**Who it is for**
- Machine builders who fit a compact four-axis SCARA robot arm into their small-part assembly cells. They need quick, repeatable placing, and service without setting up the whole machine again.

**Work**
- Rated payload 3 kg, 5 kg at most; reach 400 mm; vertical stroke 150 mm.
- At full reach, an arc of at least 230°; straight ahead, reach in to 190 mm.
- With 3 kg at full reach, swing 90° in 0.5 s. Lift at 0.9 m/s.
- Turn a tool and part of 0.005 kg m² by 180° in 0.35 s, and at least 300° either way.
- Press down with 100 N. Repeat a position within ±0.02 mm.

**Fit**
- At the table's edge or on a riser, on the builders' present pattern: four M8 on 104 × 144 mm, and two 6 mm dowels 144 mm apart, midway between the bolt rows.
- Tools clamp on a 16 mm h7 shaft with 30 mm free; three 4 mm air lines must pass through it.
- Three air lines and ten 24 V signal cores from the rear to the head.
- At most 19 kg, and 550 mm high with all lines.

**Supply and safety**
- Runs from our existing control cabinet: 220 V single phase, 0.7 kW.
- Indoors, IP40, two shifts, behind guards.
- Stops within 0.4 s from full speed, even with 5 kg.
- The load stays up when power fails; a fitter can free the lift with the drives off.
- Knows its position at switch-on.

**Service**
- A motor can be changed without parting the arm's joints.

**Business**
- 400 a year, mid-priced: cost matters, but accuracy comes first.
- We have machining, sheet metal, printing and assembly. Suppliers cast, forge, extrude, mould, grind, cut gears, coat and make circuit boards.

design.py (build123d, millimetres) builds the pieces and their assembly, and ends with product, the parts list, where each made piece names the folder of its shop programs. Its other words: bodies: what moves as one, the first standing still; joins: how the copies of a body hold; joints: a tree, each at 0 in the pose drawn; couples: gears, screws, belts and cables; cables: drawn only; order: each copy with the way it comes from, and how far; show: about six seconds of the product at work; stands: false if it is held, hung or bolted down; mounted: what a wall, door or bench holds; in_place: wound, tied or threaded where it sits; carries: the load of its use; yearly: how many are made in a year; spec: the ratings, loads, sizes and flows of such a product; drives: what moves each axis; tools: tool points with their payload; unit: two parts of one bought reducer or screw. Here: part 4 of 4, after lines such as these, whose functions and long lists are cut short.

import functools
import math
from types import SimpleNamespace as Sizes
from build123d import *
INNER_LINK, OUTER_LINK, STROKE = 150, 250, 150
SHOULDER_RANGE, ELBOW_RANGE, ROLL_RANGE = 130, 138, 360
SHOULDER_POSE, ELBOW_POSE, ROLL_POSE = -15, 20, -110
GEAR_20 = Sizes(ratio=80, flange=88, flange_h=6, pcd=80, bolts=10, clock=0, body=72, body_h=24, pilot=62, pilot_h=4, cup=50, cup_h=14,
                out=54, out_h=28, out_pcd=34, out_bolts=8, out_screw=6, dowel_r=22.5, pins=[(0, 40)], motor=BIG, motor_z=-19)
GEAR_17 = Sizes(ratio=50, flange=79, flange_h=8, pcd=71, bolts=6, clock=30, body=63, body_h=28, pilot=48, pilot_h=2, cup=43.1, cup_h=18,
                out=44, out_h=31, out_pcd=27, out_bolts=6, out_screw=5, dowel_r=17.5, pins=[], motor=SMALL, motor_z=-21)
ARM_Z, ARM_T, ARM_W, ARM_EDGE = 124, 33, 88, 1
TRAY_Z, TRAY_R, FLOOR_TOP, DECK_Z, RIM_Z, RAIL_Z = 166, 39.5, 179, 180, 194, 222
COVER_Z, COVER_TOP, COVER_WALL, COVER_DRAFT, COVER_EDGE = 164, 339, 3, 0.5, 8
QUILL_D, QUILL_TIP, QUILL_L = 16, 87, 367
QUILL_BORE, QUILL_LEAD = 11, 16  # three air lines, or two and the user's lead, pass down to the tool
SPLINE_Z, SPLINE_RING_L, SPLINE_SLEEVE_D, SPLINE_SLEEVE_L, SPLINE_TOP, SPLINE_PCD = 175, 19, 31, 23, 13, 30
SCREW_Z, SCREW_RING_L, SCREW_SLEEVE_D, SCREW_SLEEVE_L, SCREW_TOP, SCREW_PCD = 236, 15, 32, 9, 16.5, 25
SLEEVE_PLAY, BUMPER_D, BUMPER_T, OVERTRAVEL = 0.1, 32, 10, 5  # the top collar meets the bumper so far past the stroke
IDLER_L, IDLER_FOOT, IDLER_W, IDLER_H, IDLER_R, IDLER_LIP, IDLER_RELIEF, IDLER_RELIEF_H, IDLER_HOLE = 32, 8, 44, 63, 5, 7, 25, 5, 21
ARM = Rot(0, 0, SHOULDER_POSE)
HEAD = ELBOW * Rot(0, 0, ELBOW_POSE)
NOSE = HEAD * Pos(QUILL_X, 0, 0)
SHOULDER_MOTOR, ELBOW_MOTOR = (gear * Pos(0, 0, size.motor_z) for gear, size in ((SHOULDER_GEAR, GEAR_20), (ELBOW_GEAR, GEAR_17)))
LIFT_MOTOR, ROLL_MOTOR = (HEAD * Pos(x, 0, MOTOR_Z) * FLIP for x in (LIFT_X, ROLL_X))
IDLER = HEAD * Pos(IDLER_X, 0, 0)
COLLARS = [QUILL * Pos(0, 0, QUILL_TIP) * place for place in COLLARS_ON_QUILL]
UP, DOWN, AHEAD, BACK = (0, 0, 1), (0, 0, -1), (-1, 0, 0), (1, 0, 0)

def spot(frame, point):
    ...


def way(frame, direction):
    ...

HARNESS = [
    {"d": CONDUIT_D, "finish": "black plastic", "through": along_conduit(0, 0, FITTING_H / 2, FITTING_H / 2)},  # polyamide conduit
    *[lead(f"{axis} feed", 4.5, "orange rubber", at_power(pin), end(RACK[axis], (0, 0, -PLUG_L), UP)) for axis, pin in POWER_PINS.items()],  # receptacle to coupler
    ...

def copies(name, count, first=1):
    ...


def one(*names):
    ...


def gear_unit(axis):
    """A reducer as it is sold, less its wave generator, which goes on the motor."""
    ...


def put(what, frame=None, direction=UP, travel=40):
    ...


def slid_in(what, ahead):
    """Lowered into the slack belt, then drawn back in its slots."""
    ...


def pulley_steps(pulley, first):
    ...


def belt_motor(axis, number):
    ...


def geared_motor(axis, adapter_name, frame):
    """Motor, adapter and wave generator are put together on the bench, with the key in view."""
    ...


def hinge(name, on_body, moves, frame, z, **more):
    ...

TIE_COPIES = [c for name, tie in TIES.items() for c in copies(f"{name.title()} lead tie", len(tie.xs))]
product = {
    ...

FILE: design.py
    "joints": [
        hinge("shoulder", "base", "inner arm", ARM, ARM_Z, range=[-SHOULDER_RANGE - SHOULDER_POSE, SHOULDER_RANGE - SHOULDER_POSE]),
        hinge("elbow", "inner arm", "outer arm", HEAD, COVER_Z, range=[-ELBOW_RANGE - ELBOW_POSE, ELBOW_RANGE - ELBOW_POSE]),
        hinge("roll", "outer arm", "spline nut", NOSE, SPLINE_Z, range=[-ROLL_RANGE, ROLL_RANGE]),
        {"name": "lift", "type": "slide", "on": "spline nut", "moves": "quill", "at": spot(NOSE, (0, 0, SPLINE_Z)), "axis": [0, 0, 1], "range": [-STROKE - OVERTRAVEL, 0]},  # to the bumper; the controller stops at the stroke
        hinge("shoulder rotor", "base", "shoulder rotor", SHOULDER_MOTOR, 0), hinge("elbow rotor", "outer arm", "elbow rotor", ELBOW_MOTOR, 0),
        hinge("ball nut", "outer arm", "ball nut", NOSE, SCREW_Z), hinge("lift rotor", "outer arm", "lift rotor", LIFT_MOTOR, 0),
        hinge("idler", "outer arm", "idler", IDLER, RAIL_Z + IDLER_H / 2), hinge("roll rotor", "outer arm", "roll rotor", ROLL_MOTOR, 0),
    ],
    "couples": [
        {"follows": "shoulder rotor", "drive": "shoulder", "ratio": -GEAR_20.ratio, "between": one("Shoulder wave generator", "Shoulder flexspline"), "unit": True},
        {"follows": "elbow rotor", "drive": "elbow", "ratio": GEAR_17.ratio, "between": one("Elbow wave generator", "Elbow flexspline"), "unit": True},
        {"follows": "ball nut", "drive": "lift", "ratio": -360 / QUILL_LEAD, "between": one("Ball nut", "Quill"), "unit": True},  # the lift motor also turns it 1:1 with the roll
        {"follows": "lift rotor", "drive": "ball nut", "between": one("Lift motor pulley", "Screw pulley"), "belt": "Lift belt-1"},
        {"follows": "idler", "drive": "roll", "between": one("Idler pinion", "Spline pulley"), "belt": "Second roll belt-1"},
        {"follows": "roll rotor", "drive": "idler", "between": one("Roll motor pulley", "Idler wheel"), "belt": "First roll belt-1"},
    ],
    "drives": [
        {"joint": "shoulder", "by": one("Shoulder motor", "Shoulder rotor"), "rated": 34, "peak": 74, "speed": 450},  # the reducer's ratings: the drive limits the motor
        {"joint": "elbow", "by": one("Elbow motor", "Elbow rotor"), "rated": 13, "peak": 34, "speed": 720},  # 0.32 N m x 50 x 0.8; the peak is the reducer's
        {"joint": "lift", "by": one("Lift motor", "Lift rotor"), "rated": 160, "peak": 480, "speed": 1000, "brake": True, "with": "roll"},  # 0.32 N m x 1.5 on a lead of 16, x 0.85
        {"joint": "roll", "by": one("Roll motor", "Roll rotor"), "rated": 3.3, "peak": 6, "speed": 720},  # 0.32 N m x 11.25 x 0.92; the drive limits the peak, which pulls 209 N in the second belt
    ],
    "tools": [{"on": "Quill-1", "at": spot(NOSE, (0, 0, QUILL_TIP)), "payload_kg": 3}],
    # Supply: the cabinet (220 V single phase, 0.7 kW) holds the four drives, fused, the 24 V supply and the two-channel stop circuit.
    # Stop button and guard, category 1: the drives brake at their peak torque; then torque is removed and the lift's brake drops.
    # Braking from full speed with 3 kg, the shoulder alone runs on for 35 degrees and the elbow alone for 60. Together they throw each other on: at the worst elbow angle
    # the shoulder runs 100 degrees or the elbow 180, within 0.3 s; with 5 kg, 130 or 200 degrees, within 0.35 s. Guards stand outside the whole reach, and their distance is set by these times.
    # The controller reckons this joint run-on for each move, and slows both axes so that they can stop inside their ranges.
    # On a drive's fault or a loss of power, its dynamic-brake relay shorts the motor's windings.
    # The bare stop posts are for jogging and lost zeros, at 10 degrees a second. At its drive's peak torque the shoulder's presses the base with 1.2 kN, on 45 mm2 of a flat,
    # and the elbow's the arm with 0.43 kN, on a line 10 long; they bear about three times these forces without a dent. They are no crash stops: after a blow at speed the post is changed and its seat and the reducer are checked.
    # The controller shares the peak torques between shoulder and elbow by the payload, limits pressing to 100 N, watches each motor's heat by its current,
    # and keeps the head 20 clear of the conduit: past 55 degrees of the shoulder it narrows the elbow's range on that side.
    # Power receptacle, 311 V link, a pole for each phase: shoulder 2.6 A rated, 7.8 A peak, four screened cores of 0.75 mm2; elbow, lift and roll 1.1 A rated, 3.3 A peak, four of 0.3 mm2.
    # Each motor's three phases and its own earth pole run to a coupler in the rack, and from there to its power plug. No 24 V passes this receptacle.
    # Power receptacle: protective earth, 1.5 mm2 on the leading pole, to a stud of the rear panel.
    # From three more studs, one lead each runs to the base's earth screw, to the conduit box's earth screw and to the bridge. The receptacle's shell is joined to its earth pole, and seats on bare metal of the box.
    # Studs, lugs, the bracket's lips and the plates' screws bear on bare metal, which bonds bracket, front plate, floor plate and tray.
    # Signal receptacle: 5 V 0.5 A and four RS-485 pairs to the junction board's fuse, and from there three pairs to each encoder plug, with 3.6 V 0.1 mA from the backup cell.
    # The encoder screens run from each plug's seventh pole through the board, which its screws earth, to the receptacle's shell.
    # Signal receptacle: the 24 V 0.3 A brake output, a steady 24 V and 0 V pass the junction board to the brake board in the head.
    # At rest the release button passes the brake output on to the lift brake's coil; pressed, the steady 24 V. The brake board's suppressor lies across the coil, behind the button.
    # The cabinet gives the steady 24 V only in manual mode with the drives off, and refuses to start while that line draws current, so a stuck button cannot hold the brake open.
    # User inlet: ten cores of 0.2 mm2, 24 V 1 A, to the user socket on the head. Three 4 mm air lines, 6 bar, from the rear panel to the bridge.
    # In the head the lift's leads, the brake's leads and the earth lead are tied to the bridge's skirts, and the user's lead to its tab; trim covers the front leg's edges.
    # The cell is changed from outside, under its cap, with the 5 V on. Every line of the conduit parts behind the rear panel, so that the cover comes off over the conduit's free end.
    "cables": HARNESS,
    "order": [
        {"put": one("Base")}, put(one("Roof dowel")), put(one("Roof O-ring")), put(gear_unit("Shoulder")), put(copies("Shoulder flange screw", 10)),
        geared_motor("Shoulder", "Motor adapter", SHOULDER_MOTOR), put(["@shoulder drive"], None, DOWN, 130), put(copies("Shoulder adapter screw", 4), None, DOWN, 110),
        put(one("Power plug", "Encoder plug"), None, BACK, 90), put(one("Floor plate"), None, DOWN), put(copies("Floor screw", 6), None, DOWN),
        put(one("Shoulder datum")), put(copies("Block screw", 2)),
        {"group": "inner arm", "steps": [{"put": one("Inner arm")}, put(one("Dowel", "Post dowel"), None, DOWN), put(["Dowel-2"]), put(one("Stop post"), None, DOWN), put(one("Post screw"), None, DOWN, 60),
                                         put(one("Elbow datum")), put(copies("Block screw", 2, 3)), put(one("Output O-ring"), None, DOWN), put(["Output O-ring-2"])]},
        put(["@inner arm"]), put(copies("Shoulder output screw", 8)),
        {"group": "head", "steps": [
            {"put": one("Tray")}, put(copies("Carrier dowel", 2)), put(one("O-ring"), None, DOWN), put(gear_unit("Elbow"), None, DOWN), put(copies("Elbow flange screw", 6), None, DOWN),
            geared_motor("Elbow", "Elbow adapter", ELBOW_MOTOR), put(["@elbow drive"], travel=70), put(copies("Elbow adapter screw", 4), travel=90),
            put(one("Elbow post"), None, DOWN), put(one("Elbow post screw"), travel=80),
            put(one("Spline bearing ring", "Spline nut"), travel=100), put(copies("Spline ring screw", 6), travel=60),
            {"group": "spline pulley", "steps": [{"put": one("Spline pulley")}, put(one("Spline pulley flange"), None, DOWN), put(["Spline pulley flange-2"]),
                                                 {"put": one("Second roll belt"), "in_place": "opened"}]},  # the slack loop passes over the flange
            put(["@spline pulley"], travel=60), put(copies("Spline pulley screw", 6)),
            {"group": "idler", "steps": [
                {"put": one("Idler housing")}, put(one("Idler bearing outer ring", "Idler bearing inner ring"), travel=70),
                {"group": "idler shaft", "steps": [
                    {"put": one("Idler shaft")}, {"group": "idler wheel", "steps": [{"put": one("Idler wheel")}, put(one("Pulley flange"), None, DOWN)]},
                    *pulley_steps("@idler wheel", 7), *pulley_steps("Idler pinion-1", 5), put(one("First roll belt"), travel=90)]},
                put(["@idler shaft"], None, DOWN, 70), put(one("Idler spacer", "Outer spacer"), travel=60),
                put(["Idler bearing outer ring-2", "Idler bearing inner ring-2"]), put(one("Idler washer")), put(one("Idler end screw")), put(one("Idler cap")), put(copies("Idler cap screw", 2))]},
            # Each slack belt hangs on the flange of its large pulley, with its loop in view between the rails, until its motor comes down.
            # A force gauge in the eyes draws each drive back while its screws are tightened: the idler with 220 N, then the roll motor with 80 N, and the lift motor with 100 N
            slid_in(["@idler"], 20), put(copies("Idler screw", 4), travel=80),
            belt_motor("Roll", 2), slid_in(["@roll drive"], 5), put(copies("Plate screw", 4, 5)),
            {"group": "quill", "steps": [
                {"put": one("Nut carrier")}, put(one("Quill", "Ball nut", "Screw bearing ring"), travel=160), put(one("Stop sleeve"), travel=230), put(copies("Sleeve screw", 6)),
                {"group": "screw pulley", "steps": [{"put": one("Screw pulley")}, put(["Pulley flange-2"], None, DOWN), put(one("Lift belt"))]},
                put(["@screw pulley"], None, DOWN, 140), put(copies("Screw pulley screw", 6), None, DOWN), put(one("Sleeve ring"), travel=190), put(one("Bumper"), travel=190),
                put(["Collar-2"]), put(["Collar screw-2"], COLLARS[1], (0, 1, 0), 25)]},
            put(["@quill"], travel=160), put(copies("Carrier screw", 4)),
            belt_motor("Lift", 1), slid_in(["@lift drive"], 7), put(copies("Plate screw", 4)),
            {"group": "lower collar", "steps": [{"put": one("Collar")}, put(one("Collar pad"))]}, put(["@lower collar"], None, DOWN, 50), put(one("Collar screw"), COLLARS[0], (0, 1, 0), 25)]},
        put(["@head"]), put(copies("Elbow output screw", 6), None, DOWN), put(one("Elbow cap"), None, DOWN), put(copies("Elbow cap screw", 3), None, DOWN),
        {"group": "bridge", "steps": [  # with the conduit and its harness, whose other end is still free
            {"put": one("Bridge")}, put(copies("Clinch nut", 2), HEAD, AHEAD, 10), put(["Earth stud-5"] + copies("Standoff", 2, 5)), put(["Conduit fitting-2"]), put(one("Conduit locknut"), None, DOWN, 20), put(["Harness insert-2"]),
            put(["Earth lug-5"], None, DOWN, 20), put(["Earth nut-5"], None, DOWN, 20),
            put(copies("Air fitting", 3, 4)), put(copies("Air fitting nut", 3, 4), None, DOWN, 20), put(one("Brake release button")), put(one("Button nut"), None, DOWN, 25),
            put(one("Brake board"), None, DOWN, 50), put(copies("Board screw", 2, 5), None, DOWN, 50),
            put(one("Edge guard"), HEAD, (0, 1, 0), 10), put(["Edge guard-2"], HEAD, (0, -1, 0), 10), {"put": TIE_COPIES, "in_place": "tied"}]},
        put(["@bridge"], travel=140), put(copies("Flap screw", 2)), put(copies("Leg screw", 2), HEAD, BACK),
        *[{"put": copies(f"{kind} plug", 3, 2), "path": [[0, 0, 10], [round(40 * v, 2) for v in way(HEAD, (0, side, 0))]]} for kind, side in (("Power", -1), ("Encoder", 1))],
        put(one("Cover"), travel=300),  # the conduit's free end, with its fitting and plugs, passes up through the roof's window
        put(copies("Cover screw", 3), HEAD, (0, -1, 0)), put(copies("Cover screw", 3, 4), HEAD, (0, 1, 0)),
        {"group": "user socket", "steps": [{"put": one("User socket")}, put(one("User plug"), HEAD, AHEAD, 15)]},  # the lead's slack lets its plug hang out of the cover
        put(["@user socket"], HEAD, BACK), put(copies("Socket screw", 2), HEAD, BACK),
        put(["Earth lug-6"], None, BACK), put(one("Earth screw"), None, BACK),
        {"group": "rear panel", "steps": [  # wired while it stands out behind the base: the shoulder's two leads and the base's earth lead have loops for that
            {"put": one("Rear panel")}, put(copies("Earth stud", 4), None, BACK), put(one("Conduit box"), None, BACK), put(copies("Box screw", 4), None, AHEAD),
            {"put": ["Earth lug-7"], "path": [[0, 0, 3], [-40, 0, 0]]}, put(["Earth screw-2"], travel=80),  # the driver comes through the conduit's hole
            put(one("Power receptacle", "Signal receptacle", "User inlet", "Cell holder") + copies("Air fitting", 3), None, BACK, 70), put(copies("Receptacle screw", 4), None, BACK),
            put(one("Receptacle nut", "Inlet nut", "Holder nut") + copies("Air fitting nut", 3), None, AHEAD, 70),
            {"group": "bracket", "steps": [
                {"put": one("Connector bracket")}, put(copies("Bracket nut", 2), None, AHEAD, 10), put(copies("Standoff", 4), None, DOWN),
                {"put": one("Junction board"), "path": [[0, 0, 3], [0, 90, 0]]}, put(copies("Board screw", 4))]},
            put(["@bracket"], None, AHEAD, 70), put(copies("Bracket screw", 2), None, BACK), {"put": copies("Coupler", 4), "path": [[0, 0, -10], [20, 0, 0], [0, 0, 60]]},
            put(one("Conduit fitting")), put(one("Harness insert")), put(copies("Earth lug", 4), None, AHEAD), put(copies("Earth nut", 4), None, AHEAD),
            put(copies("Coupler plug", 4)), put(one("Inlet plug"), None, AHEAD, 15)]},
        put(["@rear panel"], None, BACK, 80), put(copies("Rear screw", 4), None, BACK), put(one("Front plate"), None, AHEAD, 10), put(copies("Front screw", 4), None, AHEAD, 15),
        put(one("Backup cell"), None, BACK, 60), put(one("Holder cap"), None, BACK, 15),
    ],
    "show": [
        {"move": {"shoulder": -45, "elbow": -75}, "seconds": 1}, {"move": {"lift": -80}, "seconds": 0.6}, {"move": {"lift": 0}, "seconds": 0.6},
        {"move": {"shoulder": 65, "elbow": 60, "roll": 360}, "seconds": 1.6}, {"move": {"lift": -80}, "seconds": 0.6}, {"move": {"lift": 0}, "seconds": 0.6},
        {"move": {"shoulder": 0, "elbow": 0, "roll": 0}, "seconds": 1.2},
    ],
    "stands": False,
    "mounted": one("Base"),
    # The base is bolted down at the table's edge or on a riser: at the end of its stroke the quill reaches 63 below the feet.
    "spec": {"grams": 16800, "volts": 220, "watts": 700, "ip": 40,
             "loads": [{"on": "Quill-1", "newtons": 100, "way": [0, 0, 1], "at": spot(NOSE, (0, 0, QUILL_TIP))}]},  # the rated pressing force
    "carries": [{"on": one("Quill"), "newtons": 49}],  # 5 kg at most
}
